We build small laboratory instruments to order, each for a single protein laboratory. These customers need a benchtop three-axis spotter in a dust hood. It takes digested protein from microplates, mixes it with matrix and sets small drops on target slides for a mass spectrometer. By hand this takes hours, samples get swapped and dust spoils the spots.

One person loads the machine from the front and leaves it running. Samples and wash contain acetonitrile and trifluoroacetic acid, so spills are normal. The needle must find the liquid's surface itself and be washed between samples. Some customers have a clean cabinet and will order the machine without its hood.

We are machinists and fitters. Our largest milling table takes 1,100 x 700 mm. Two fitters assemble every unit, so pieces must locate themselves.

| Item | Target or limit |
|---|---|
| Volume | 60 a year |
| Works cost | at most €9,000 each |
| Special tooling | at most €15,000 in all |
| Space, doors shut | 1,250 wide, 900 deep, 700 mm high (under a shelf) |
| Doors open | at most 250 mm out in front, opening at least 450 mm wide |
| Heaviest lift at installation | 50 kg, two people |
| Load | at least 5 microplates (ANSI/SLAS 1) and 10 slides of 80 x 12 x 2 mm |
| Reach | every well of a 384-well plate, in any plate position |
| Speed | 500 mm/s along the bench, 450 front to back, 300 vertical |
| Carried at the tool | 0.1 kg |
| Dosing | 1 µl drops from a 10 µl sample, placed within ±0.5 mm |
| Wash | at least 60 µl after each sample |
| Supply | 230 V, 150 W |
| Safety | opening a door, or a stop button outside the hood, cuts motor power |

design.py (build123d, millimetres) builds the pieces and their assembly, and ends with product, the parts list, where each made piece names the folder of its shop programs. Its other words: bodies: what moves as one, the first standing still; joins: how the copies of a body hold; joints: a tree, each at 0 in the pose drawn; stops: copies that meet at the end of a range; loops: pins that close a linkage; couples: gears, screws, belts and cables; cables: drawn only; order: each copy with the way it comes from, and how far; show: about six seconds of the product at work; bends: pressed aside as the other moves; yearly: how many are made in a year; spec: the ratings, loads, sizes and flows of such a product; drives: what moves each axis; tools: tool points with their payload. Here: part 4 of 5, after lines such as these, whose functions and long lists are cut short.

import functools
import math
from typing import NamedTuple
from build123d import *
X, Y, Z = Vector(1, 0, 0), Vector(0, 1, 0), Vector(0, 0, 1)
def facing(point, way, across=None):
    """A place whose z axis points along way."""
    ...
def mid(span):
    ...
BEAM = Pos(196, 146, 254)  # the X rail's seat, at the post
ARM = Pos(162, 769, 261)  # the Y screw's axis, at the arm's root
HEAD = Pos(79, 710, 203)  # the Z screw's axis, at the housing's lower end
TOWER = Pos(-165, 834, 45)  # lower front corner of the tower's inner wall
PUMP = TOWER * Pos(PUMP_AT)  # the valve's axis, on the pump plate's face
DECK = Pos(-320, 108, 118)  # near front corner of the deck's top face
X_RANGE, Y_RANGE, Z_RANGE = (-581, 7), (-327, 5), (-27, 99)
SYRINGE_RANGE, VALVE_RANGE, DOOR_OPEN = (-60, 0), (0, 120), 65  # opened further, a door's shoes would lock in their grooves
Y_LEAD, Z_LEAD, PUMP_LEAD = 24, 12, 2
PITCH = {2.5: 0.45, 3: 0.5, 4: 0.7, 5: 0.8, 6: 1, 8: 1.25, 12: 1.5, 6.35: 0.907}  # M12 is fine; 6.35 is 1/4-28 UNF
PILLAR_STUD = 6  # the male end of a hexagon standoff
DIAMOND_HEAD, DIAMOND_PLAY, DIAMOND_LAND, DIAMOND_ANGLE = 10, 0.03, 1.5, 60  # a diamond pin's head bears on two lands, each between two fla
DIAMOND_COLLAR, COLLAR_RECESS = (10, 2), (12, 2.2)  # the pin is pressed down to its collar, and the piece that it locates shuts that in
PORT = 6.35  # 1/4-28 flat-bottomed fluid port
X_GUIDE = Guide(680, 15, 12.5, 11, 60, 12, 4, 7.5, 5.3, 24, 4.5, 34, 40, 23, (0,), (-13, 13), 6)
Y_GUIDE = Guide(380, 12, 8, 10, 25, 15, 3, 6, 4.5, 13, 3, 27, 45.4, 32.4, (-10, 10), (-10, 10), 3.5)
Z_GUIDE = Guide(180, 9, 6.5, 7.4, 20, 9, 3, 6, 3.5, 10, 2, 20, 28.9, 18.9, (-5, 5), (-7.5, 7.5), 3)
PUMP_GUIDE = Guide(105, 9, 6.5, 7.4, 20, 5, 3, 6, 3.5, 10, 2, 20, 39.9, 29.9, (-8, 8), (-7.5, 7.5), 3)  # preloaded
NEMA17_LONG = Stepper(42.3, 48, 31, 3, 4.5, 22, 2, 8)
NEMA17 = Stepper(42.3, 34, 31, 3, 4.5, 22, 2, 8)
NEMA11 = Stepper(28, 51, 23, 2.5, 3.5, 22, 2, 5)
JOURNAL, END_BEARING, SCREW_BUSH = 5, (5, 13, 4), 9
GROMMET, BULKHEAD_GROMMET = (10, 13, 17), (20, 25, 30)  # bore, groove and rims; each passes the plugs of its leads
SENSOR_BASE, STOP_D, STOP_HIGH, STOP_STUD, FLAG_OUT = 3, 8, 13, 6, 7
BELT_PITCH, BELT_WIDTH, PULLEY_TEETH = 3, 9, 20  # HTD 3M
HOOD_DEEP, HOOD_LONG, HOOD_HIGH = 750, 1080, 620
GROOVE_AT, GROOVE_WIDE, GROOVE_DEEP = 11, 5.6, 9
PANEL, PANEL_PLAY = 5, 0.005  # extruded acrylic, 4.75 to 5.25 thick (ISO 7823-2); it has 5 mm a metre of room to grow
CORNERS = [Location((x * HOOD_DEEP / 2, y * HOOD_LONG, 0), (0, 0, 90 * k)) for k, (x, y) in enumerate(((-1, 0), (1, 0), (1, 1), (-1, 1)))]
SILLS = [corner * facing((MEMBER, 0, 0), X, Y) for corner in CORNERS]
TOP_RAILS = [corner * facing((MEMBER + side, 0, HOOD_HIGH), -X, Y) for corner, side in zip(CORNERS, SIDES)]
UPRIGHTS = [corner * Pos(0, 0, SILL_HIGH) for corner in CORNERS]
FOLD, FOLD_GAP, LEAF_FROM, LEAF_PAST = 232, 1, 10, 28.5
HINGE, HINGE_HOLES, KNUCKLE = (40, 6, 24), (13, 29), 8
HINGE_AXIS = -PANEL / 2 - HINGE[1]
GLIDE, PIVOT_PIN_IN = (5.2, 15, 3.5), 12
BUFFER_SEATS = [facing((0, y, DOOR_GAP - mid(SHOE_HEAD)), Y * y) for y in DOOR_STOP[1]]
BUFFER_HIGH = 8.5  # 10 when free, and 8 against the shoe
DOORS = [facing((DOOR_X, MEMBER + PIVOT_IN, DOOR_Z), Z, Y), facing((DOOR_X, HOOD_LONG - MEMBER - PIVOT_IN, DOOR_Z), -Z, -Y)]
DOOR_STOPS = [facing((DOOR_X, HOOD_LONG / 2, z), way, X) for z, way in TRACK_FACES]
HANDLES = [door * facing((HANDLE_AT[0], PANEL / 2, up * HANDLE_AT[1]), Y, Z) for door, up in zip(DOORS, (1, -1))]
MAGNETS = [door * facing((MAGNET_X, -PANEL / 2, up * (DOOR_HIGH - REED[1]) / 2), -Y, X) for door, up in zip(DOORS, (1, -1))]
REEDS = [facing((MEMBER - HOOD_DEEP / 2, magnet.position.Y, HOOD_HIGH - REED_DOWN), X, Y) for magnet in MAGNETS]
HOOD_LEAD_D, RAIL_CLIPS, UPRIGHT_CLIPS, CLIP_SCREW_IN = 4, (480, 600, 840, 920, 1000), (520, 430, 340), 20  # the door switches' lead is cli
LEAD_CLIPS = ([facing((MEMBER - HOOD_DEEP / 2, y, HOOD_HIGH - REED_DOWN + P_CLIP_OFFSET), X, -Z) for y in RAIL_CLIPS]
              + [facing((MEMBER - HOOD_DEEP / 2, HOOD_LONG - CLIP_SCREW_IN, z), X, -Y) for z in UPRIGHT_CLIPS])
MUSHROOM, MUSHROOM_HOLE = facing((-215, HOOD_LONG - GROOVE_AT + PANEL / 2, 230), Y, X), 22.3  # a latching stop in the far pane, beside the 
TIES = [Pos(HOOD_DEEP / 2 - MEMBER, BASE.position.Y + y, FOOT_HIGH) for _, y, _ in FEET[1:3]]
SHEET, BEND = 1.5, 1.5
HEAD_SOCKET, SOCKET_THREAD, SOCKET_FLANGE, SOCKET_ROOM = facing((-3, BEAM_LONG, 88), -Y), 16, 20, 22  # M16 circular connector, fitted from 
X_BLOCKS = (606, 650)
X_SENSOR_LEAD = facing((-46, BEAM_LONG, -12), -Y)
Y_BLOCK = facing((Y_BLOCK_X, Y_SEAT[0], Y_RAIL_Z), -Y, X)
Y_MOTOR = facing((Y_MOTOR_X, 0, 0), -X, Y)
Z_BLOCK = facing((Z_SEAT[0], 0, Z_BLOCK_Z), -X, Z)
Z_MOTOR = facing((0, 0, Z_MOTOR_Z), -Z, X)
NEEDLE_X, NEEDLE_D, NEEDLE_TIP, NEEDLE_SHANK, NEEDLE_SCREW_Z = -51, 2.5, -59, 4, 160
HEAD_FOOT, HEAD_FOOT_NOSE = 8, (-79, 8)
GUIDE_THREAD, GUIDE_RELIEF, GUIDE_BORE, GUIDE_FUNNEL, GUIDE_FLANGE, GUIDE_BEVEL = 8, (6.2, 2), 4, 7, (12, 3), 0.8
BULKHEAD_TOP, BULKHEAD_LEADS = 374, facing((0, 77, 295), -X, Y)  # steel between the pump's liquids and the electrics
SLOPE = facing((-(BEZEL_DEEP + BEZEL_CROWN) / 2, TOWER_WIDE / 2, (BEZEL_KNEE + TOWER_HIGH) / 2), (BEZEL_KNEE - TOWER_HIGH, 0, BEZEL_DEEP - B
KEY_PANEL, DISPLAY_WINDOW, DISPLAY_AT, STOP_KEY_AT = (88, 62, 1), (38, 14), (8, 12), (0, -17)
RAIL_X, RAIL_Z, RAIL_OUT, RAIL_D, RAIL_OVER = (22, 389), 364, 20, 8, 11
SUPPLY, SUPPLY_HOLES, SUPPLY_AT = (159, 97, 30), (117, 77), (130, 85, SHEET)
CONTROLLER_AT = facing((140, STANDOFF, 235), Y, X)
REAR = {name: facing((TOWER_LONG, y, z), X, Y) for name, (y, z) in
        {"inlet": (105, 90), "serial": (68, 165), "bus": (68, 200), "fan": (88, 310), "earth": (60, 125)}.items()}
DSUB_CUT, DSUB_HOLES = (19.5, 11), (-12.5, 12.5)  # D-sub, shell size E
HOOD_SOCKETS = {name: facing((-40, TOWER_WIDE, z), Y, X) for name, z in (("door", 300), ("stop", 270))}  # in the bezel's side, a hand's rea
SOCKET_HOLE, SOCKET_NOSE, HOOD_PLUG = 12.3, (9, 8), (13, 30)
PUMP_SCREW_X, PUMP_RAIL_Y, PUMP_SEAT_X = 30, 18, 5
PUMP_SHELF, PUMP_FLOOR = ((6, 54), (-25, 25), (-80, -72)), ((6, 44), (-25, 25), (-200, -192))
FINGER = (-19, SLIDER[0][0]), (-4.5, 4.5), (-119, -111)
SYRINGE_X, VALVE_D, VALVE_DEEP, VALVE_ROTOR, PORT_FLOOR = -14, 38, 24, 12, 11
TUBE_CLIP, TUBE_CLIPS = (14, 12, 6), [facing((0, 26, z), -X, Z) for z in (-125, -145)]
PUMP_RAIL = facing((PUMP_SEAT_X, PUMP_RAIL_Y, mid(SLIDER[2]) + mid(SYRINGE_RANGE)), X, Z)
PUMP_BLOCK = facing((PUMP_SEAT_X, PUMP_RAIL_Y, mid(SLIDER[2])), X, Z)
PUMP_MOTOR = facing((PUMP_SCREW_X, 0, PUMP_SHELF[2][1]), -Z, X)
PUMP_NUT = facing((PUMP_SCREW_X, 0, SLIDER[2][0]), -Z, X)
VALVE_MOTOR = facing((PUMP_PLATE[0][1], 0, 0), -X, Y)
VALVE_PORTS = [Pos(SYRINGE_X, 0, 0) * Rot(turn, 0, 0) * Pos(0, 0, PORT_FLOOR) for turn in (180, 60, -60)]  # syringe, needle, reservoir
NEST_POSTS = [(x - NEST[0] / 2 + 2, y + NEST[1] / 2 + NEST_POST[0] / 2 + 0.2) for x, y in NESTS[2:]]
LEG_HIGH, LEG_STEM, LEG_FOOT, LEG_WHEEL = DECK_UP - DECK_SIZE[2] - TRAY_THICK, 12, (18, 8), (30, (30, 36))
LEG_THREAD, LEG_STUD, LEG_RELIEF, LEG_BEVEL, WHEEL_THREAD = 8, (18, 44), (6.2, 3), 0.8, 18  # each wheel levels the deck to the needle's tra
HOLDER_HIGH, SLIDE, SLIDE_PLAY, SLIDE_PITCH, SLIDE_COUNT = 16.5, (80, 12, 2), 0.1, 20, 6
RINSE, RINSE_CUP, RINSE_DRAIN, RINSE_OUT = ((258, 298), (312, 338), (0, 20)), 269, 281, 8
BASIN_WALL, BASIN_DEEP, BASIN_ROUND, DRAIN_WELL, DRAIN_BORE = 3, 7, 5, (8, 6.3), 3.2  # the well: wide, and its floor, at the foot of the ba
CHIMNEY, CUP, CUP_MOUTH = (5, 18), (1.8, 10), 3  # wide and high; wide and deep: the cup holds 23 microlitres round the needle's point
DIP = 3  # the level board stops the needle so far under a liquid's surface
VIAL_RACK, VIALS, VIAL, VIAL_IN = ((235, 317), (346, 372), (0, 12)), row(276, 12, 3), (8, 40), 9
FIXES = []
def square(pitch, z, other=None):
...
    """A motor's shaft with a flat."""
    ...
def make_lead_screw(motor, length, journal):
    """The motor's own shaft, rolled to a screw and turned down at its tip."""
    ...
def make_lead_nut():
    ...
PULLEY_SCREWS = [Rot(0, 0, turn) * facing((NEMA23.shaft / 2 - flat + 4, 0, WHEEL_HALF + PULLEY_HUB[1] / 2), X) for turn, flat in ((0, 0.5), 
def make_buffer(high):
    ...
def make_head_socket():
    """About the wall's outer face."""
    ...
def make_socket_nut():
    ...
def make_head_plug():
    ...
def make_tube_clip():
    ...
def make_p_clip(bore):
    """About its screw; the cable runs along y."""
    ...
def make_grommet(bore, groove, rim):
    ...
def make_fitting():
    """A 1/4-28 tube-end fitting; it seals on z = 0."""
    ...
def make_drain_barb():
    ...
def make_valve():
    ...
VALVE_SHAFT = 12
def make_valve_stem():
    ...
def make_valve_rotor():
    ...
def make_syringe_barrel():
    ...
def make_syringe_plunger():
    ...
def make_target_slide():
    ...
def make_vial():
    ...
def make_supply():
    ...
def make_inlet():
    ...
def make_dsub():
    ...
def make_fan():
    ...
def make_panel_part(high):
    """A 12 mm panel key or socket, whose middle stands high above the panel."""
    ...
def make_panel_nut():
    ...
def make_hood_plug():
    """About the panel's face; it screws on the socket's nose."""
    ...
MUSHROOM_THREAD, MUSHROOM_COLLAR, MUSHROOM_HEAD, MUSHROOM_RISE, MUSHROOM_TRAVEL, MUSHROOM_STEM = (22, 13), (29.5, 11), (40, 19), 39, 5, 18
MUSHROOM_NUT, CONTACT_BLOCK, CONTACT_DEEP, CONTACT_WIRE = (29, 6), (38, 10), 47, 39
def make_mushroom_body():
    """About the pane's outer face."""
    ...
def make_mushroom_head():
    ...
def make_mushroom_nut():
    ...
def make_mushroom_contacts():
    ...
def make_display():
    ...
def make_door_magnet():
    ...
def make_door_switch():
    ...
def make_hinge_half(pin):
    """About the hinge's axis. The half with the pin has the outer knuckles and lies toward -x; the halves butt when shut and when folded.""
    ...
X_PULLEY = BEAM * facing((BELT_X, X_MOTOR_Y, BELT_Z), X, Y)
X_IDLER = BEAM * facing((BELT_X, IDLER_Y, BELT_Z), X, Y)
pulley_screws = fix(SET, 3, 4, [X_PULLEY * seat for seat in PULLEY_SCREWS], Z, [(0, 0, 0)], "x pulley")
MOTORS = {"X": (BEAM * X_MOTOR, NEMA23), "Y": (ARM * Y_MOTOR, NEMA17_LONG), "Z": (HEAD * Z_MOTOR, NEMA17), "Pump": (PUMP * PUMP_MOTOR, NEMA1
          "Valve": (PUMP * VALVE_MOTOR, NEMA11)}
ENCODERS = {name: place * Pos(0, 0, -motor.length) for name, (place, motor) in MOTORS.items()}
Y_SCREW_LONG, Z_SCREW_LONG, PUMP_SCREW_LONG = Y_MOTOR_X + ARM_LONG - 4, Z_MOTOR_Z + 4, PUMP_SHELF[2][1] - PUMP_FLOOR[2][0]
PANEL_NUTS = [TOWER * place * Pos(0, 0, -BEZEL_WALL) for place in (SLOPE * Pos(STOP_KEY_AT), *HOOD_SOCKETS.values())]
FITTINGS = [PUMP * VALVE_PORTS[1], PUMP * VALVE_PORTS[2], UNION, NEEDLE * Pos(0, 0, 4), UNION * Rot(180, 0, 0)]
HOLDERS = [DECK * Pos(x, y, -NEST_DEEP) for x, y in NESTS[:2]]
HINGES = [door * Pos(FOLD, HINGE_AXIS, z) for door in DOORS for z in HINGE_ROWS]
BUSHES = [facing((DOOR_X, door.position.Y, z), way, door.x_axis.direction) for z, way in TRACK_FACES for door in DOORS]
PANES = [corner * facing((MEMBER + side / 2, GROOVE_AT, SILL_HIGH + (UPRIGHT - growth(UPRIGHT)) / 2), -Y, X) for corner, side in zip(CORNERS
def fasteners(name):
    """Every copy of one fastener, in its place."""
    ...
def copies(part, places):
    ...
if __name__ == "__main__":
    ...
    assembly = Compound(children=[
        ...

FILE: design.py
        TOWER * SLOPE * Pos(DISPLAY_AT) * make_display(),  # Display-1
        TOWER * SLOPE * Pos(STOP_KEY_AT) * make_panel_part(3.5),  # Stop key-1
        TOWER * HOOD_SOCKETS["door"] * make_panel_part(SOCKET_NOSE[1]),  # Door socket-1
        TOWER * HOOD_SOCKETS["stop"] * make_panel_part(SOCKET_NOSE[1]),  # Stop socket-1
        *copies(make_hood_plug(), [TOWER * place for place in HOOD_SOCKETS.values()]),  # Hood plug
        *copies(make_panel_nut(), PANEL_NUTS),  # Panel nut
        *copies(make_rail_bracket(), RAIL_BRACKETS),  # Rail bracket
        TOWER * facing((mid(RAIL_X), -RAIL_OUT, RAIL_Z), X) * make_tube_rail(),  # Tube rail-1
        TOWER * make_plug_well(),  # Plug well-1
        BEAM * HEAD_SOCKET * make_head_socket(),  # Head socket-1
        BEAM * HEAD_SOCKET * make_socket_nut(),  # Socket nut-1
        BEAM * HEAD_SOCKET * make_head_plug(),  # Head plug-1
        BEAM * X_SENSOR_LEAD * make_grommet(*GROMMET),  # Grommet-1
        TOWER * BULKHEAD_LEADS * make_grommet(*BULKHEAD_GROMMET),  # Bulkhead grommet-1
        TOWER * Pos(SUPPLY_AT) * make_supply(),  # Power supply-1
        TOWER * CONTROLLER_AT * make_controller_board(),  # Controller board-1
        TOWER * REAR["inlet"] * make_inlet(),  # Mains inlet-1
        *copies(make_dsub(), DSUBS),  # Data socket
        TOWER * REAR["fan"] * Pos(0, 0, -SHEET) * make_fan(),  # Fan-1
        PUMP * make_pump_plate(),  # Pump plate-1
        PUMP * make_pump_shelf(),  # Pump shelf-1
        PUMP * make_pump_floor(),  # Pump floor-1
        PUMP * make_pump_finger(),  # Pump finger-1
        PUMP * PUMP_RAIL * make_rail(PUMP_GUIDE),  # Pump rail-1
        PUMP * PUMP_BLOCK * make_block(PUMP_GUIDE),  # Pump block-1
        PUMP * Pos(PUMP_SCREW_X, 0, PUMP_FLOOR[2][0]) * make_ring(JOURNAL + 0.02, SCREW_BUSH, 8),  # Screw bush-1
        PUMP * PUMP_MOTOR * make_stepper(NEMA17),  # Pump motor-1
        PUMP * PUMP_MOTOR * make_lead_screw(NEMA17, PUMP_SCREW_LONG, 8),  # Pump screw-1
        ENCODERS["Pump"] * make_encoder(),  # Pump encoder-1
        PUMP * PUMP_NUT * make_lead_nut(),  # Pump nut-1
        PUMP * VALVE_MOTOR * make_stepper(NEMA11),  # Valve motor-1
        PUMP * VALVE_MOTOR * make_shaft(NEMA11, VALVE_SHAFT),  # Valve motor shaft-1
        ENCODERS["Valve"] * make_encoder(),  # Valve encoder-1
        PUMP * make_valve(),  # Valve-1
        PUMP * make_valve_rotor(),  # Valve rotor-1
        PUMP * make_valve_stem(),  # Valve stem-1
        PUMP * Pos(SYRINGE_X, 0) * make_syringe_barrel(),  # Syringe barrel-1
        PUMP * Pos(SYRINGE_X, 0) * make_syringe_plunger(),  # Syringe plunger-1
        *copies(make_fitting(), FITTINGS),  # Tube fitting
        *copies(make_tube_clip(), [PUMP * place for place in TUBE_CLIPS]),  # Tube clip
        DECK * make_drip_tray(),  # Drip tray-1
        *copies(make_deck_leg(), LEG_PLACES),  # Deck leg
        *copies(make_levelling_nut(), LEG_PLACES),  # Levelling nut
        DECK * make_deck(),  # Deck-1
        *copies(make_nest_post(), [DECK * Pos(p) for p in NEST_POSTS]),  # Nest post
        *copies(make_target_holder(), HOLDERS),  # Target holder
        *copies(make_target_slide(), [holder * Pos(0, SLIDE_ROWS[2], HOLDER_HIGH - SLIDE[2]) for holder in HOLDERS]),  # Target slide
        DECK * make_rinse_station(),  # Rinse station-1
        DECK * DRAIN_PORT * make_drain_barb(),  # Drain barb-1
        DECK * make_tube_block(),  # Tube block-1
        DECK * make_vial_holder(),  # Vial holder-1
        *copies(make_vial(), [DECK * seat for seat in VIAL_SEATS]),  # Vial
        *copies(make_foot_corner(), CORNERS),  # Foot corner
        *copies(make_top_corner(), [corner * Pos(0, 0, HOOD_HIGH) for corner in CORNERS]),  # Top corner
        *copies(make_upright(), UPRIGHTS[:3]),  # Upright
        UPRIGHTS[3] * make_clip_upright(),  # Clip upright-1
        *copies(make_end_sill(), SILLS[::2]),  # End sill
        SILLS[1] * make_rear_sill(),  # Rear sill-1
        *copies(make_hood_tie(), TIES),  # Hood tie
        SILLS[3] * make_front_sill(),  # Front sill-1
        *copies(make_end_top_rail(), TOP_RAILS[::2]),  # End top rail
        TOP_RAILS[1] * make_rear_top_rail(),  # Rear top rail-1
        TOP_RAILS[3] * make_front_top_rail(),  # Front top rail-1
        PANES[0] * make_end_panel(),  # End panel-1
        PANES[2] * make_stop_panel(),  # Stop panel-1
        MUSHROOM * make_mushroom_body(),  # Emergency stop body-1
        MUSHROOM * make_mushroom_head(),  # Emergency stop head-1
        MUSHROOM * make_mushroom_nut(),  # Emergency stop nut-1
        MUSHROOM * make_mushroom_contacts(),  # Emergency stop contacts-1
        PANES[1] * make_rear_panel(),  # Rear panel-1
        Pos(0, HOOD_LONG / 2, HOOD_HIGH - GROOVE_AT - (GROOVE_WIDE - PANEL) / 2) * make_roof_panel(),  # Roof panel-1
        *copies(make_pivot_bush(), BUSHES),  # Pivot bush
        *copies(make_track_stop(), BUSHES),  # Track stop
        *copies(make_door_stop(), DOOR_STOPS),  # Door stop
        *copies(make_door_switch(), REEDS),  # Door switch
        *copies(make_p_clip(HOOD_LEAD_D), LEAD_CLIPS),  # Lead clip
        *copies(make_stile(), DOORS),  # Stile
        *copies(make_outer_leaf(), [DOORS[0], DOORS[1] * Rot(180, 0, 0)]),  # Outer leaf
        *copies(make_inner_leaf(), DOORS),  # Inner leaf
        *copies(make_hinge_half(True), HINGES),  # Hinge pin half
        *copies(make_hinge_half(False), HINGES),  # Hinge eye half
        *copies(make_guide_shoe(), SHOES),  # Guide shoe
        *copies(make_ring(*GLIDE), SHOES),  # Door glide
        *copies(make_buffer(BUFFER_HIGH), [stop * seat for stop in DOOR_STOPS for seat in BUFFER_SEATS]),  # Door buffer
        *copies(make_door_magnet(), MAGNETS),  # Door magnet
        *copies(make_handle(), HANDLES),  # Handle
        *fasteners("Button screw M3x4"),  # Button screw M3x4
        *fasteners("Button screw M3x6"),  # Button screw M3x6
        *fasteners("Button screw M3x8"),  # Button screw M3x8
        *fasteners("Button screw M3x10"),  # Button screw M3x10
        *fasteners("Button screw M3x12"),  # Button screw M3x12
        *fasteners("Button screw M3x14"),  # Button screw M3x14
        *fasteners("Button screw M3x16"),  # Button screw M3x16
        *fasteners("Button screw M4x6"),  # Button screw M4x6
        *fasteners("Button screw M4x8"),  # Button screw M4x8
        *fasteners("Button screw M4x10"),  # Button screw M4x10
        *fasteners("Button screw M4x12"),  # Button screw M4x12
        *fasteners("Button screw M5x16"),  # Button screw M5x16
        *fasteners("Cap screw M2.5x6"),  # Cap screw M2.5x6
        *fasteners("Cap screw M3x8"),  # Cap screw M3x8
        *fasteners("Cap screw M3x10"),  # Cap screw M3x10
        *fasteners("Cap screw M3x12"),  # Cap screw M3x12
        *fasteners("Cap screw M3x25"),  # Cap screw M3x25
        *fasteners("Cap screw M4x10"),  # Cap screw M4x10
        *fasteners("Cap screw M4x14"),  # Cap screw M4x14
        *fasteners("Cap screw M4x25"),  # Cap screw M4x25
        *fasteners("Cap screw M4x30"),  # Cap screw M4x30
        *fasteners("Cap screw M5x16"),  # Cap screw M5x16
        *fasteners("Cap screw M5x20"),  # Cap screw M5x20
        *fasteners("Cap screw M5x25"),  # Cap screw M5x25
        *fasteners("Cap screw M5x30"),  # Cap screw M5x30
        *fasteners("Cap screw M6x16"),  # Cap screw M6x16
        *fasteners("Cap screw M8x30"),  # Cap screw M8x30
        *fasteners("Clinch nut M3"),  # Clinch nut M3
        *fasteners("Clinch nut M4"),  # Clinch nut M4
        *fasteners("Clinch stud M4x12"),  # Clinch stud M4x12
        *fasteners("Clinch stud M4x16"),  # Clinch stud M4x16
        *fasteners("Countersunk screw M3x8"),  # Countersunk screw M3x8
        *fasteners("Countersunk screw M3x12"),  # Countersunk screw M3x12
        *fasteners("Countersunk screw M3x14"),  # Countersunk screw M3x14
        *fasteners("Countersunk screw M4x10"),  # Countersunk screw M4x10
        *fasteners("Countersunk screw M4x12"),  # Countersunk screw M4x12
        *fasteners("Dowel 2.5x14"),  # Dowel 2.5x14
        *fasteners("Dowel 2.5x16"),  # Dowel 2.5x16
        *fasteners("Dowel 3x12"),  # Dowel 3x12
        *fasteners("Dowel 3x32"),  # Dowel 3x32
        *fasteners("Dowel 4x8"),  # Dowel 4x8
        *fasteners("Dowel 4x20"),  # Dowel 4x20
        *fasteners("Dowel 5x18"),  # Dowel 5x18
        *fasteners("Dowel 5x20"),  # Dowel 5x20
        *fasteners("Dowel 5x24"),  # Dowel 5x24
        *fasteners("Dowel 6x24"),  # Dowel 6x24
        *fasteners("Diamond pin 6x24"),  # Diamond pin 6x24
        *fasteners("Hexagon standoff M3x10"),  # Hexagon standoff M3x10
        *fasteners("Hexagon standoff M3x18"),  # Hexagon standoff M3x18
        *fasteners("Hexagon standoff M4x30"),  # Hexagon standoff M4x30
        *fasteners("Insert M3x5"),  # Insert M3x5
        *fasteners("Insert M4x6"),  # Insert M4x6
        *fasteners("Jack post M3x6"),  # Jack post M3x6
        *fasteners("Lock washer M3"),  # Lock washer M3
        *fasteners("Lock washer M4"),  # Lock washer M4
        *fasteners("Nut M3"),  # Nut M3
        *fasteners("Nut M4"),  # Nut M4
        *fasteners("Nut M8"),  # Nut M8
        *fasteners("Ring terminal M3"),  # Ring terminal M3
        *fasteners("Ring terminal M4"),  # Ring terminal M4
        *fasteners("Set screw M3x4"),  # Set screw M3x4
        *fasteners("Set screw M4x6"),  # Set screw M4x6
        *fasteners("Set screw M4x12"),  # Set screw M4x12
        *fasteners("Standoff M3x10"),  # Standoff M3x10
        *fasteners("Tapping screw 2.2x6.5"),  # Tapping screw 2.2x6.5
        *fasteners("Tapping screw 2.9x9.5"),  # Tapping screw 2.9x9.5
        *fasteners("Tapping screw 2.9x16"),  # Tapping screw 2.9x16
        *fasteners("Thumb screw M3x10"),  # Thumb screw M3x10
        *fasteners("Thumb screw M3x12"),  # Thumb screw M3x12
        *fasteners("Thumb screw M4x16"),  # Thumb screw M4x16
        *fasteners("Washer M3"),  # Washer M3
    ])


# ---------------------------------------------------------------- parts list
PLATE, EXTRUSION, SHEET_ALUMINIUM = "aluminium 6061-T6", "aluminium 6063-T6", "aluminium 5052-H32"
STEEL, STAINLESS, TURNING_STAINLESS, ACETAL = "steel DC01", "stainless steel 304", "stainless steel 303", "acetal (POM)"
WHITE, GREY, SILVER, DARK = "#eeeeea paint", "#b9bab6 paint", "#d6d7d4 anodised aluminium", "#1c1d1f anodised aluminium"
MADE = [
    (("Upright", "Clip upright", "End top rail", "Rear top rail", "Front top rail", "End sill", "Rear sill", "Front sill", "Stile"), EXTRUSION, WHITE),
    (("Top corner", "Foot corner", "Bezel"), "PA12", WHITE),
    (("Plug well",), "PA12", "white plastic"),
    (("End panel", "Stop panel", "Rear panel", "Roof panel", "Outer leaf", "Inner leaf", "Track stop"), "acrylic", "clear"),
    (("Base", "Guide shoe"), PLATE, WHITE),
    (("End post",), PLATE, GREY),
    (("Access plate", "Post cover"), SHEET_ALUMINIUM, GREY),
    (("Beam", "Arm", "Z housing"), EXTRUSION, SILVER),
    (("Motor bracket",), EXTRUSION, "aluminium"),
    (("Column", "Hood tie", "Idler fork", "Belt shoe", "Y motor plate", "Y bearing plate", "Y carriage", "Z motor plate", "Z carriage", "Pump shelf", "Pump floor", "Pump finger"), PLATE, "aluminium"),
    (("X carriage", "Head mount", "Head cap", "Head foot", "Pump plate", "Rail bracket", "Deck", "Nest post", "Tube block", "Vial holder"), PLATE, SILVER),
    (("Target holder",), PLATE, DARK),
    (("Tower wall", "Tower floor", "Tower cover"), STEEL, WHITE),
    (("Drip tray", "Handle", "Tube rail"), STAINLESS, "stainless steel"),
    (("Cable rod", "Idler axle", "Deck leg", "Levelling nut"), TURNING_STAINLESS, "stainless steel"),
    (("Tube fork", "Needle guide"), ACETAL, "white plastic"),
    (("Pivot bush", "Door stop"), ACETAL, "black plastic"),
    (("Needle bar",), ACETAL, "#a9aaa8 plastic"),
    (("Needle clamp",), "brass C360", "nickel"),
    (("Rinse station",), "PP", "#e6e0cc plastic"),
    (("Arm cap",), "PA12", "#d6d7d4 plastic"),
    (("Sensor box",), "PA12", "#e6e2d4 plastic"),
    (("Cable clip",), "PA12", "#c4c5c3 plastic"),
    (("Key panel",), "acrylic", "#dfe0dd plastic"),
    (("Controller board", "Arm board", "Head board", "Level board"), "FR4", "green plastic"),
]


def xyz(thing):
    """A place or a direction as three plain numbers."""
    return [round(v, 3) + 0.0 for v in (thing.position if isinstance(thing, Location) else thing)]


def threads(d, places, top, bottom, male=False, pitch=None):
    return [{"male": male, "d": d, "pitch": pitch or PITCH[d], "from": xyz(place * Pos(0, 0, top)), "to": xyz(place * Pos(0, 0, bottom))} for place in places]


def bought(name, material, finish, grams, *thread_sets):
    entry = {"bought": name, "material": material, "finish": finish, "grams": grams}
    return entry | ({"threads": [t for group in thread_sets for t in group]} if thread_sets else {})


def guide_unit(axis, guide, name, grams):
    holes = threads(guide.screw, [Pos(p) for p in block_holes(guide, 0)], 0, -guide.deep)
    return {f"{axis} rail": bought(name, "steel", "steel", grams[0]), f"{axis} block": bought(name, "steel", "steel", grams[1], holes)}


def stepper(name, motor, grams):
    return bought(name, "steel", "#303234 paint", grams, threads(motor.hole, [Pos(p) for p in square(motor.pitch, 0)], 0, -motor.deep))


def screw_unit(axis, motor, torque, lead, grams):
    name = f"stepper motor NEMA 17 x {motor.length}, 24 V 1.5 A {torque} N m, with lead screw 8 x {lead}, anti-backlash nut and rear shaft 5"
    return {f"{axis} motor": stepper(name, motor, grams[0]), f"{axis} screw": bought(name, "stainless steel", "steel", grams[1]),
            f"{axis} nut": bought(name, "acetal (POM)", "black plastic", 3)}


def fastener_entry(f):
    code = {CAP: "ISO4762", BUTTON: "ISO7380", FLAT: "ISO10642", SET: "ISO4026", TAPPER: "TAPPING", DOWEL: "ISO2338", NUT: "ISO4032",
            PRESS_NUT: "CLINCH", INSERT: "INSERT", SPACER: "STANDOFF", STUD: "STUD"}
    size = f.name.split()[-1]
    if f.kind == THUMB:
        return bought(f"knurled thumb screw {size}", "steel", "black plastic", f.d, threads(f.d, [Pos()], 0, -f.length, male=True))
    if f.kind == JACK:
        return bought(f"male-female hexagon standoff M{f.d} x 5 + {f.length}", "brass", "nickel", 1.1, threads(f.d, [Pos()], 0, -f.length, male=True))
    if f.kind == PILLAR:
        return bought(f"male-female hexagon standoff M{f.d} x {f.length} + {PILLAR_STUD}", "brass", "nickel", round(0.022 * f.d ** 2 * f.length, 1),
                      threads(f.d, [Pos()], 0, -PILLAR_STUD, male=True), threads(f.d, [Pos(0, 0, f.length)], 0, -PILLAR_STUD))
    if f.kind == LOCK:
        return bought(f"serrated lock washer {size}, DIN 6798", "steel", "zinc steel", 0.1)
    if f.kind == WASHER:
        return bought(f"small washer {size}, ISO 7092", "steel", "zinc steel", 0.1)
    if f.kind == TAG:
        return bought(f"ring terminal {size}", "copper", "tin", round(0.06 * f.d, 2))
    if f.kind == DIAMOND:
        wide, thick = DIAMOND_COLLAR
        return bought(f"hardened diamond locating pin, shank {f.d} m6 x {f.length - DIAMOND_HEAD - thick}, collar {wide} x {thick}, "
                      f"head {f.d - DIAMOND_PLAY:g} x {DIAMOND_HEAD} with lands {DIAMOND_LAND}", "steel", "steel", 5.3)
    if f is touch_pin:
        return bought(f"hardened dowel pin {f.d} m6 x {f.length}, ISO 8734", "steel", "steel", 1.8)
    return {"bought": f"{code[f.kind]} {size}"} | ({"finish": "blackened steel"} if f.kind == CAP else {})


X_MOTOR_NAME, VALVE_MOTOR_NAME = "stepper motor NEMA 23 x 56, 24 V 2 A 1.2 N m, with shaft 6.35 x 24 and rear shaft 5", "stepper motor NEMA 11 x 51, 24 V 0.7 A 0.12 N m, with rear shaft 5"
ENCODER_NAME = "incremental optical encoder kit with index, 5 V, 100 lines, self-adhesive case, and a wheel with a push-on spring collet for shaft 5"
SOCKET_NAME = "circular panel socket M16, 12 poles, 3 A, rear mount, with leads and nut"
VALVE_NAME, SYRINGE_NAME, HINGE_NAME = "three-port rotary valve, 120 degrees between end stops, PCTFE and PTFE, steel stem, 1/4-28", "syringe 100 microlitres, 60 stroke, 1/4-28", "butt hinge 80 x 24, tapped M4"
HOOD_SOCKET_NAME, MUSHROOM_NAME = "keyed two-pole panel socket 12 with M9 coupling, 24 V", "latching emergency stop for a 22.3 hole in a pane of 5, mushroom 40, one positively opening contact, 3 A"
PANEL_THREAD = threads(12, [Pos()], 0, -12, male=True, pitch=0.75)
PIECES = {name: {"folder": name.lower().replace(" ", "_"), "material": material, "finish": finish} for names, material, finish in MADE for name in names}
for name in ("Beam", "Arm"):
    PIECES[name]["inside"] = "#1c1d1f paint"
PIECES["Needle guide"]["threads"] = threads(GUIDE_THREAD, [Pos()], -GUIDE_RELIEF[1], -HEAD_FOOT, male=True)
PIECES["Head foot"]["threads"] = threads(GUIDE_THREAD, [Pos(NEEDLE_X, 0)], 0, -HEAD_FOOT)
PIECES["Deck leg"]["threads"] = threads(LEG_THREAD, [Pos()], LEG_STUD[1], LEG_STUD[0] + LEG_RELIEF[1], male=True)
PIECES["Levelling nut"]["threads"] = threads(LEG_THREAD, [Pos(0, 0, LEG_WHEEL[1][0])], 0, WHEEL_THREAD)

PIECES |= {f.name: fastener_entry(f) for f in FIXES}
PIECES |= guide_unit("X", X_GUIDE, "profile rail 15 x 680 with two short blocks", (850, 110))
PIECES |= guide_unit("Y", Y_GUIDE, "miniature profile rail 12 x 380 with a long block", (247, 54))
PIECES |= guide_unit("Z", Z_GUIDE, "miniature profile rail 9 x 180 with its block", (68, 16))
PIECES |= guide_unit("Pump", PUMP_GUIDE, "miniature profile rail 9 x 105 with a long block, preloaded", (40, 26))
PIECES |= screw_unit("Y", NEMA17_LONG, 0.55, Y_LEAD, (370, 130)) | screw_unit("Z", NEMA17, 0.26, Z_LEAD, (230, 68)) | screw_unit("Pump", NEMA17, 0.26, PUMP_LEAD, (230, 38))
PIECES |= {f"{axis} encoder": bought(ENCODER_NAME, "PC", "black plastic", 10) for axis in MOTORS}
PIECES |= {
    "Encoder wheel": bought(ENCODER_NAME, "acetal (POM)", "black plastic", 0.5) | {"flexible": True},  # the collet's jaws are 1 thick
    "X motor": bought(X_MOTOR_NAME, "steel", "#303234 paint", 690),
    "X motor shaft": bought(X_MOTOR_NAME, "steel", "steel", 10),
    "X pulley": bought("timing pulley HTD 3M, 20 teeth, bore 6.35, for two set screws", "aluminium", "aluminium", 11, threads(3, PULLEY_SCREWS, 0, -3.5)),
    "X idler": bought("toothed idler HTD 3M, 20 teeth, for two bearings", "aluminium", "aluminium", 7),
    "X belt": bought("timing belt HTD 3M x 9", "rubber", "black rubber", 33) | {"flexible": True},  # an open length whose ends meet under the clamp
    "Belt clamp": bought("toothed clamp plate for HTD 3M x 9", "aluminium", "aluminium", 9),
    "Idler bearing outer ring": {"bought": "BEARING 685"},
    "Idler bearing inner ring": {"bought": "BEARING 685"},
    "Idler shim": bought("shim ring 5 x 7 x 0.5", "steel", "steel", 0.06),
    "Idler spacer": bought("bearing spacer 5 x 7 x 3", "steel", "steel", 0.4),
    "End bearing outer ring": {"bought": "BEARING 695"},
    "End bearing inner ring": {"bought": "BEARING 695"},
    "Home switch": bought("slotted optical switch, 5 mm slot, 5 V, with leads", "PC", "black plastic", 2),
    "Rubber stop": bought("polyurethane buffer 8 x 13, 90 Shore A, with M3 stud", "TPU", "black rubber", 1.5, threads(3, [Pos()], 0, -STOP_STUD, male=True)),
    "Door buffer": bought("rubber buffer 8 x 10, 60 Shore A, with M3 stud", "rubber", "black rubber", 1.2, threads(3, [Pos()], 0, -STOP_STUD, male=True)),
    "Rubber foot": bought("rubber foot 38 x 20 with steel washer", "rubber", "black rubber", 25),
    "Strain relief": bought("cable gland M12 x 1.5 with bend protector", "PA6", "#c4c5c3 plastic", 6, threads(12, [Pos()], 0, -8, male=True)),
    "Head socket": bought(SOCKET_NAME, "zinc", "nickel", 16, threads(SOCKET_THREAD, [Pos()], 12, 0, male=True, pitch=0.75)),
    "Socket nut": bought(SOCKET_NAME, "brass", "nickel", 2.8, threads(SOCKET_THREAD, [Pos()], 0, 3, pitch=0.75)),
    "Head plug": bought("circular cable plug M16, 12 poles, 3 A, with cable clamp", "zinc", "nickel", 24, threads(SOCKET_THREAD, [Pos()], 4, 12, pitch=0.75)),
    "Ribbon clamp": bought("self-adhesive clamp for flat cable to 16 wide", "PA6", "#c4c5c3 plastic", 0.6),
    "Tube clip": bought("self-adhesive clip for 1.6 tube", "PA6", "black plastic", 0.5),
    "Knob washer": bought("nylon washer 3.2 x 12 x 1.5", "PA6", "black plastic", 0.2),
    "Grip washer": bought("nylon washer 3.2 x 12 x 1.5, grey", "PA6", "#a9aaa8 plastic", 0.2),
    "Compression limiter": bought("split compression limiter for M3, hole 4.5, 18 long", "steel", "zinc steel", 1.1),
    "Lead sleeve": bought("rubber cable sleeve 1 x 3 x 9", "rubber", "black rubber", 0.1),
    "Lead clip": bought("nylon P-clip 4 mm, 6.5 wide, M3", "PA6", "white plastic", 0.2),
    "Loom clip": bought("nylon P-clip 5 mm, 6.5 wide, M3", "PA6", "black plastic", 0.2),
    "Grommet": bought("rubber grommet 10 x 13 for 1.5 sheet", "rubber", "black rubber", 0.6),
    "Bulkhead grommet": bought("rubber grommet 20 x 25 for 1.5 sheet", "rubber", "black rubber", 1.7),
    "Needle": bought("spotting needle, PTFE-coated, 240 long, bore 0.8, point 0.25, 1/4-28", "stainless steel", "#2f4038 paint", 9, threads(PORT, [Pos()], 12, 4)),
    "Tube fitting": bought("tube-end fitting 1/4-28 for 1.6 tube", "PEEK", "#d9cfb4 plastic", 1, threads(PORT, [Pos()], 9, 0, male=True)),
    "Drain barb": bought("hose barb 6, 1/4-28", "PP", "white plastic", 2, threads(PORT, [Pos()], 0, -7, male=True)),
    "Target slide": bought("MALDI target slide 80 x 12 x 2", "stainless steel", "steel", 15) | {"prop": True},
    "Vial": bought("shell vial 1 ml, 8 x 40", "glass", "clear", 1.6),
    "Display": bought("character display 8 x 2, 5 V, I2C", "FR4", "#3d5a48 plastic", 18),
    "Stop key": bought("panel push button 12, normally closed, 24 V 2 A", "brass", "red plastic", 9, PANEL_THREAD),
    "Door socket": bought(HOOD_SOCKET_NAME, "brass", "chrome", 11, PANEL_THREAD, threads(SOCKET_NOSE[0], [Pos()], SOCKET_NOSE[1], 2, male=True, pitch=0.5)),
    "Stop socket": bought(HOOD_SOCKET_NAME, "brass", "chrome", 11, PANEL_THREAD, threads(SOCKET_NOSE[0], [Pos()], SOCKET_NOSE[1], 2, male=True, pitch=0.5)),
    "Hood plug": bought("keyed two-pole cable plug with M9 coupling and cable clamp, 24 V", "PA6", "white plastic", 5, threads(SOCKET_NOSE[0], [Pos()], 2, SOCKET_NOSE[1], pitch=0.5)),
    "Emergency stop body": bought(MUSHROOM_NAME, "PA6", "black plastic", 14, threads(MUSHROOM_THREAD[0], [Pos()], -0.5, -MUSHROOM_THREAD[1], male=True, pitch=1.5)),
    "Emergency stop head": bought(MUSHROOM_NAME, "PA6", "red plastic", 14),
    "Emergency stop nut": bought(MUSHROOM_NAME, "PA6", "grey plastic", 4, threads(MUSHROOM_THREAD[0], [Pos(0, 0, -PANEL)], 0, -MUSHROOM_NUT[1], pitch=1.5)),
    "Emergency stop contacts": bought(MUSHROOM_NAME, "PA6", "grey plastic", 17),
    "Panel nut": bought("panel nut M12 x 0.75", "brass", "chrome", 1.1, threads(12, [Pos()], 0, -3, pitch=0.75)),
    "Power supply": bought("enclosed power supply, 100 to 240 V in, 24 V 6.5 A 150 W out", "aluminium", "aluminium", 480,
                           threads(3, [Pos(p) for p in square(SUPPLY_HOLES[0], 0, SUPPLY_HOLES[1])], 0, 2)),
    "Mains inlet": bought("IEC C14 inlet 250 V 10 A with two-pole switch and 2.5 A slow fuse", "PA6", "black plastic", 30),
    "Data socket": bought("D-sub socket, 9 ways, with threaded flange", "steel", "zinc steel", 8, threads(3, [Pos(u, 0) for u in DSUB_HOLES], -SHEET, -SHEET - 5)),
    "Fan": bought("fan 60 x 25, 24 V 1.9 W", "PBT-GF30", "black plastic", 64),
    "Screw bush": bought("sintered bronze bush 5 x 9 x 8", "bronze", "bronze", 2.4),
    "Valve motor": stepper(VALVE_MOTOR_NAME, NEMA11, 195),
    "Valve motor shaft": bought(VALVE_MOTOR_NAME, "stainless steel", "steel", 3),
    "Valve": bought(VALVE_NAME, "PTFE", "#d9cfb4 plastic", 45, threads(PORT, VALVE_PORTS, 0, VALVE_D / 2 - PORT_FLOOR)),
    "Valve rotor": bought(VALVE_NAME, "PTFE", "white plastic", 2.6),
    "Valve stem": bought(VALVE_NAME, "stainless steel", "steel", 7),
    "Syringe barrel": bought(SYRINGE_NAME, "glass", "clear", 10, threads(PORT, [Pos()], -PORT_FLOOR, -20, male=True)),
    "Syringe plunger": bought(SYRINGE_NAME, "stainless steel", "steel", 5, threads(3, [Pos(0, 0, FINGER[2][1])], 0, 6)),
    "Door switch": bought("reed switch, 24 V 0.5 A, closes within 15 of its magnet", "ABS", "white plastic", 6),
    "Door glide": bought("nylon spacer 5.2 x 15 x 3.5", "PA6", "black plastic", 0.6),
    "Door magnet": bought("cased magnet 44 x 9 x 8 for a door contact, self-adhesive", "ABS", "white plastic", 7),
}
PIECES |= {f"Hinge {half} half": bought(HINGE_NAME, "zinc", WHITE, 34, threads(4, [facing((side * u, 0, 0), Y) for u in HINGE_HOLES], HINGE[1], 0))
           for half, side in (("pin", -1), ("eye", 1))}


# ---------------------------------------------------------------- bodies and joins
def of(*sets):
    """The names of the copies in sets of fasteners."""
    names = []
    for chosen in sets:
        before = FIXES[:[id(f) for f in FIXES].index(id(chosen))]
        first = 1 + sum(len(f.seats) for f in before if f.name == chosen.name)
        names += [f"{chosen.name}-{first + k}" for k in range(len(chosen.seats))]
    return names


def each(name, *numbers):
    return [f"{name}-{n}" for n in numbers]


def one(*names):
    return [f"{name}-1" for name in names]


def up_to(name, count):
    return each(name, *range(1, count + 1))


BODIES = {
    "frame": one("Base"),
    ARM_BODY: one("X carriage", "Belt shoe", "Belt clamp", "Arm board", "Loom clip", "Ribbon clamp", "Arm", "Arm cap", "Y motor plate", "Y bearing plate", "Y rail", "Y motor", "Y encoder", "End bearing outer ring")
    + each("X block", 1, 2) + ["Home switch-2", "Rubber stop-2", "Rubber stop-8"],
    HEAD_BODY: one("Y block", "Y carriage", "Y nut", "Head mount", "Z housing", "Head cap", "Head foot", "Z motor plate", "Z rail", "Z motor", "Z encoder",
                   "Needle guide", "Tube fork", "Sensor box", "Lead sleeve", "Level board", "Head board", "Strain relief")
    + each("Knob washer", 1, 2) + ["End bearing outer ring-2", "Home switch-3", "Rubber stop-3", "Rubber stop-5"],
    SLIDE_BODY: one("Z block", "Z carriage", "Z nut", "Needle bar", "Needle clamp", "Grip washer", "Needle") + each("Compression limiter", 1, 2) + ["Tube fitting-4"],
    PLUNGER_BODY: one("Pump finger", "Pump block", "Pump nut", "Syringe plunger"),
    "x pulley": one("X motor shaft", "X pulley", "Encoder wheel"),
    "x idler": one("X idler") + each("Idler bearing outer ring", 1, 2),
    "y screw": ["Y screw-1", "End bearing inner ring-1", "Encoder wheel-2"],
    "z screw": ["Z screw-1", "End bearing inner ring-2", "Encoder wheel-3"],
    "pump screw": ["Pump screw-1", "Encoder wheel-4"],
    "valve rotor": one("Valve rotor", "Valve stem", "Valve motor shaft") + ["Encoder wheel-5"],
}
for k, pair in enumerate(((1, 2), (3, 4))):
    BODIES[OUTER[k]] = [f"{name}-{k + 1}" for name in ("Stile", "Outer leaf", "Handle")] + each("Hinge pin half", *pair)
    BODIES[INNER[k]] = [f"{name}-{k + 1}" for name in ("Inner leaf", "Door magnet")] + each("Hinge eye half", *pair) + each("Guide shoe", *pair) + each("Door glide", *pair)
for f in FIXES:
    for copy, body in zip(of(f), f.bodies):
        BODIES[body] += [copy] * (body != "frame")


def joined(how, pieces, hosts):
    """Joins each piece to its own host, or all of them to one."""
    hosts = hosts if isinstance(hosts, list) else [hosts] * len(pieces)
    return [[piece, host, how] for piece, host in zip(pieces, hosts)]


JOINS = [
    *joined("press", of(column_dowel, column_diamond), "Base-1"),
    *joined("press", of(root_dowels), "Column-1"),
    *joined("press", of(mount_dowels), "Head mount-1"),
    *joined("press", of(foot_dowels), "Head foot-1"),
    *joined("press", of(holder_pins), "Deck-1"),
    *joined("press", of(beam_dowel), "End post-1"),
    *joined("press", one("Idler axle"), "Idler fork-1"),
    *joined("press", each("Idler bearing outer ring", 1, 2), "X idler-1"),
    *joined("press", one("Needle clamp") + each("Compression limiter", 1, 2), "Needle bar-1"),
    *joined("press", of(x_flag, cheek_dowels), "X carriage-1"),
    *joined("press", of(y_flag, z_flag, pump_flag, touch_pin), one("Y carriage", "Z carriage", "Pump finger", "Head foot")),
    *joined("press", each("End bearing outer ring", 1, 2), one("Y bearing plate", "Head foot")),
    *joined("press", each("End bearing inner ring", 1, 2), one("Y screw", "Z screw")),  # a push fit by hand, so that the journal can float
    *joined("press", of(wall_nuts, rear_nut, rim_nuts), "Tower floor-1"),
    *joined("press", of(return_nuts, rail_nuts, inlet_nuts, well_nuts, standoffs, earth_stud), "Tower wall-1"),
    *joined("press", of(cover_stud), "Tower cover-1"),
    *joined("press", of(lug_inserts, bezel_inserts, pump_inserts), "Bezel-1"),  # knurled, and melted in with an iron
    *joined("press", one("Screw bush"), "Pump floor-1"),
    *joined("clamp", up_to("Encoder wheel", len(MOTORS)), one("X motor shaft", "Y screw", "Z screw", "Pump screw", "Valve motor shaft")),
    *joined("press", up_to("Pivot bush", 4), 2 * one("Front sill") + 2 * one("Front top rail")),  # each flange is also captive between rail and stile
    *joined("press", of(pivot_pins), each("Stile", 1, 1, 2, 2)),
    *joined("press", of(shoe_pins), up_to("Guide shoe", 4)),
    *joined("press", one("Valve stem"), "Valve motor shaft-1"),  # it slides on, and the shaft's flat turns it
    *joined("glue", up_to("Door magnet", 2), up_to("Inner leaf", 2)),
    *joined("glue", up_to("Track stop", 4), 2 * one("Front sill") + 2 * one("Front top rail")),
    *joined("glue", up_to("Ribbon clamp", 2), one("Arm board", "Beam")),
    *joined("glue", up_to("Tube clip", 2), "Pump plate-1"),
    *joined("glue", one("Key panel", "Cable rod", "Cable clip"), one("Bezel", "Beam", "Cable rod")),
    *joined("glue", [f"{axis} encoder-1" for axis in MOTORS], [f"{axis} motor-1" for axis in MOTORS]),
    *joined("rests", one("End panel", "Stop panel", "Rear panel"), each("End sill", 1, 2) + one("Rear sill")),  # the panes stand free in their grooves
    *joined("rests", 4 * one("Roof panel"), each("End top rail", 1, 2) + one("Front top rail", "Rear top rail")),
    *joined("rests", each("Target holder", 1, 2), "Deck-1"),
    *joined("rests", each("Target slide", 1, 2), each("Target holder", 1, 2)),
    *joined("rests", up_to("Vial", len(VIALS)), "Vial holder-1"),
]


# ---------------------------------------------------------------- motion
def axis_of(place):
    return place.z_axis.direction


def joint(name, kind, on, moves, place, axis, span=None, **more):
    return {"name": name, "type": kind, "on": on, "moves": moves, "at": xyz(place), "axis": xyz(axis)} | ({"range": list(span)} if span else {}) | more


JOINTS = [
    joint("x", "slide", "frame", ARM_BODY, BEAM * Pos(0, mid(X_BLOCKS), 0), Y, X_RANGE),
    joint("y", "slide", ARM_BODY, HEAD_BODY, ARM * Y_BLOCK, X, Y_RANGE),
    joint("z", "slide", HEAD_BODY, SLIDE_BODY, HEAD * Z_BLOCK, Z, Z_RANGE),
    joint("syringe", "slide", "frame", PLUNGER_BODY, PUMP * PUMP_NUT, Z, SYRINGE_RANGE),
    joint("valve", "hinge", "frame", "valve rotor", PUMP, X, VALVE_RANGE),
    joint("x pulley", "hinge", "frame", "x pulley", X_PULLEY, X),
    joint("x idler", "hinge", "frame", "x idler", X_IDLER, X),
    joint("y screw", "hinge", ARM_BODY, "y screw", ARM * Y_MOTOR, X),
    joint("z screw", "hinge", HEAD_BODY, "z screw", HEAD * Z_MOTOR, Z),
    joint("pump screw", "hinge", "frame", "pump screw", PUMP * PUMP_MOTOR, Z),
]
STOPS = [{"joint": name, "at": end, "between": list(pair)} for name, end, *pair in (
    ("x", X_RANGE[0], "X carriage-1", "Rubber stop-7"), ("x", X_RANGE[1], "X carriage-1", "Rubber stop-1"),
    ("y", Y_RANGE[0], "Y carriage-1", "Rubber stop-8"), ("y", Y_RANGE[1], "Y carriage-1", "Rubber stop-2"),
    ("z", Z_RANGE[0], "Z carriage-1", "Rubber stop-5"), ("z", Z_RANGE[1], "Z carriage-1", "Rubber stop-3"),
    ("syringe", SYRINGE_RANGE[0], "Pump finger-1", "Rubber stop-6"), ("syringe", SYRINGE_RANGE[1], "Pump finger-1", "Rubber stop-4"))]
LOOPS = []
for k, (side, door) in enumerate(zip(("near", "far"), DOORS)):
    JOINTS += [joint(f"{side} door", "hinge", "frame", OUTER[k], door, axis_of(door), (0, DOOR_OPEN), holds_by="hand"),  # free while open; shut, it stands past centre
               joint(f"{side} fold", "hinge", OUTER[k], INNER[k], door * Pos(FOLD, HINGE_AXIS, 0), -axis_of(door), (0, 2 * DOOR_OPEN))]
    STOPS += [{"joint": f"{side} door", "at": 0, "between": [f"Hinge pin half-{2 * k + 1}", f"Hinge eye half-{2 * k + 1}"]},
              {"joint": f"{side} door", "at": DOOR_OPEN, "between": [of(shoe_pins)[1 + k], f"Track stop-{k + 1}"]}]
    LOOPS += [{"between": ["frame", INNER[k]], "at": xyz(SHOES[1 + k]), "axis": xyz(Z), "type": "slot", "along": xyz(Y)}]

COUPLES = [
    {"follows": "x pulley", "drive": "x", "ratio": 360 / (PULLEY_TEETH * BELT_PITCH), "between": ["X pulley-1", "Belt clamp-1"], "belt": "X belt-1"},
    {"follows": "x idler", "drive": "x pulley", "between": ["X idler-1", "X pulley-1"], "belt": "X belt-1"},
    *[{"follows": f"{unit.lower()} screw", "drive": axis, "ratio": -360 / lead, "between": [f"{unit} screw-1", f"{unit} nut-1"], "unit": True}
      for unit, axis, lead in (("Y", "y", Y_LEAD), ("Z", "z", Z_LEAD), ("Pump", "syringe", PUMP_LEAD))],
]
DRIVES = [  # peak: 0.7 to 0.8 of the holding torque, less what belt or screw loses
    {"joint": "x", "by": one("X motor", "X motor shaft"), "rated": 50, "peak": 80, "speed": 500},
    {"joint": "y", "by": one("Y motor", "Y screw"), "rated": 70, "peak": 85, "speed": 450},
    {"joint": "z", "by": one("Z motor", "Z screw"), "rated": 48, "peak": 70, "speed": 300},
    {"joint": "syringe", "by": one("Pump motor", "Pump screw"), "rated": 120, "peak": 200, "speed": 40},
    {"joint": "valve", "by": one("Valve motor", "Valve motor shaft"), "rated": 0.08, "peak": 0.095, "speed": 360},
]
TIP = HEAD * Pos(NEEDLE_X, 0, NEEDLE_TIP)


def over(place):
    """The x and y travel that brings the needle above a place."""
    return {"x": round(place.position.Y - TIP.position.Y, 1), "y": round(place.position.X - TIP.position.X, 1)}


def down_to(place, above):
    """The z travel that brings the needle's tip so far above a place."""
    return {"z": round(place.position.Z + above - TIP.position.Z, 1)}


VIAL_AT, SPOT_AT = DECK * VIAL_SEATS[1], HOLDERS[0] * Pos(0, SLIDE_ROWS[2], HOLDER_HIGH)
CUP_AT, WELL_AT = DECK * Pos(RINSE_CUP, mid(RINSE[1]), CHIMNEY[1] - CUP[1]), DECK * Pos(RINSE_DRAIN, mid(RINSE[1]), DRAIN_WELL[1])
FULL_VIAL, LIFTED = 32, {"z": 30}  # lifted, the wet tip is still 20 under the guide
SHOW = [  # 89 microlitres of rinsing liquid, 10 of sample and a spot of 1; the other 9 go down the drain with 13 behind them, and 75 flush the cup three times over
    {"move": LIFTED | {"valve": VALVE_RANGE[1]}, "seconds": 0.4},
    {"move": over(VIAL_AT) | {"syringe": -53}, "seconds": 1.4},
    {"move": down_to(VIAL_AT, FULL_VIAL - DIP) | {"valve": 0}, "seconds": 0.4},
    {"move": {"syringe": -59}, "seconds": 0.3},
    {"move": LIFTED, "seconds": 0.2},
    {"move": over(SPOT_AT), "seconds": 0.8},
    {"move": down_to(SPOT_AT, 0.5), "seconds": 0.3},
    {"move": {"syringe": -58.4}, "seconds": 0.2},
    {"move": LIFTED, "seconds": 0.2},
    {"move": over(WELL_AT), "seconds": 0.7},
    {"move": down_to(WELL_AT, 5), "seconds": 0.2},
    {"move": {"syringe": -45}, "seconds": 0.4},
    {"move": down_to(CUP_AT, 2 * CUP[1]), "seconds": 0.1},
    {"move": over(CUP_AT), "seconds": 0.1},
    {"move": down_to(CUP_AT, 1), "seconds": 0.2},
    {"move": {"syringe": 0}, "seconds": 1.2},
    {"move": LIFTED, "seconds": 0.3},
]


# ---------------------------------------------------------------- order of assembly
def put(names, way=None, travel=0, **more):
    step = {"put": [names] if isinstance(names, str) else names}
    return [step | ({"from": xyz(way), "travel": travel} if way else {}) | more]


def drive(*sets, only=None, clear=0, then=(), **more):
    """Sets of fasteners, each along its own axis; clear is the depth of what they are reached through, then the rest of their way."""
    steps = []
    for f in sets:
        ways = {}
        for k, (copy, seat) in enumerate(zip(of(f), f.seats)):
            if only is None or k in only:
                ways.setdefault(tuple(xyz(axis_of(seat))), []).append(copy)
        for way, names in ways.items():
            out = f.length + 4 + clear
            steps += put(names, path=[xyz(move) for move in (Vector(way) * out, *then)], **more) if then else put(names, Vector(way), out, **more)
    return steps


def group(name, *steps):
    return [{"group": name, "steps": [step for some in steps for step in some]}]


def screw_drive(unit, k, plate, motor, reach, screws, sensor_screws):
    """A lead-screw motor on its plate, with the home switch and the rubber stop."""
    out = axis_of(motor)
    return group(f"{unit} drive", put(plate), put(one(f"{unit} motor", f"{unit} screw"), -out, reach), drive(screws), put([f"{unit} encoder-1", f"Encoder wheel-{k}"], -out, 12),
                 put(f"Home switch-{k}", out, reach), drive(sensor_screws), put(f"Rubber stop-{k}", out, reach))


Z_SLIDE = one("Z block", "Z carriage") + of(z_block_screws, z_flag)
Y_SLIDE = one("Y block", "Y carriage") + of(y_block_screws, y_flag)
X_SLIDE = one("X carriage", "Arm board", "Ribbon clamp") + each("X block", 1, 2) + of(x_block_screws, x_flag, cheek_dowels, arm_pillars, arm_board_screws)
PUMP_SLIDE = one("Pump block", "Pump finger") + of(pump_block_screws, pump_flag)
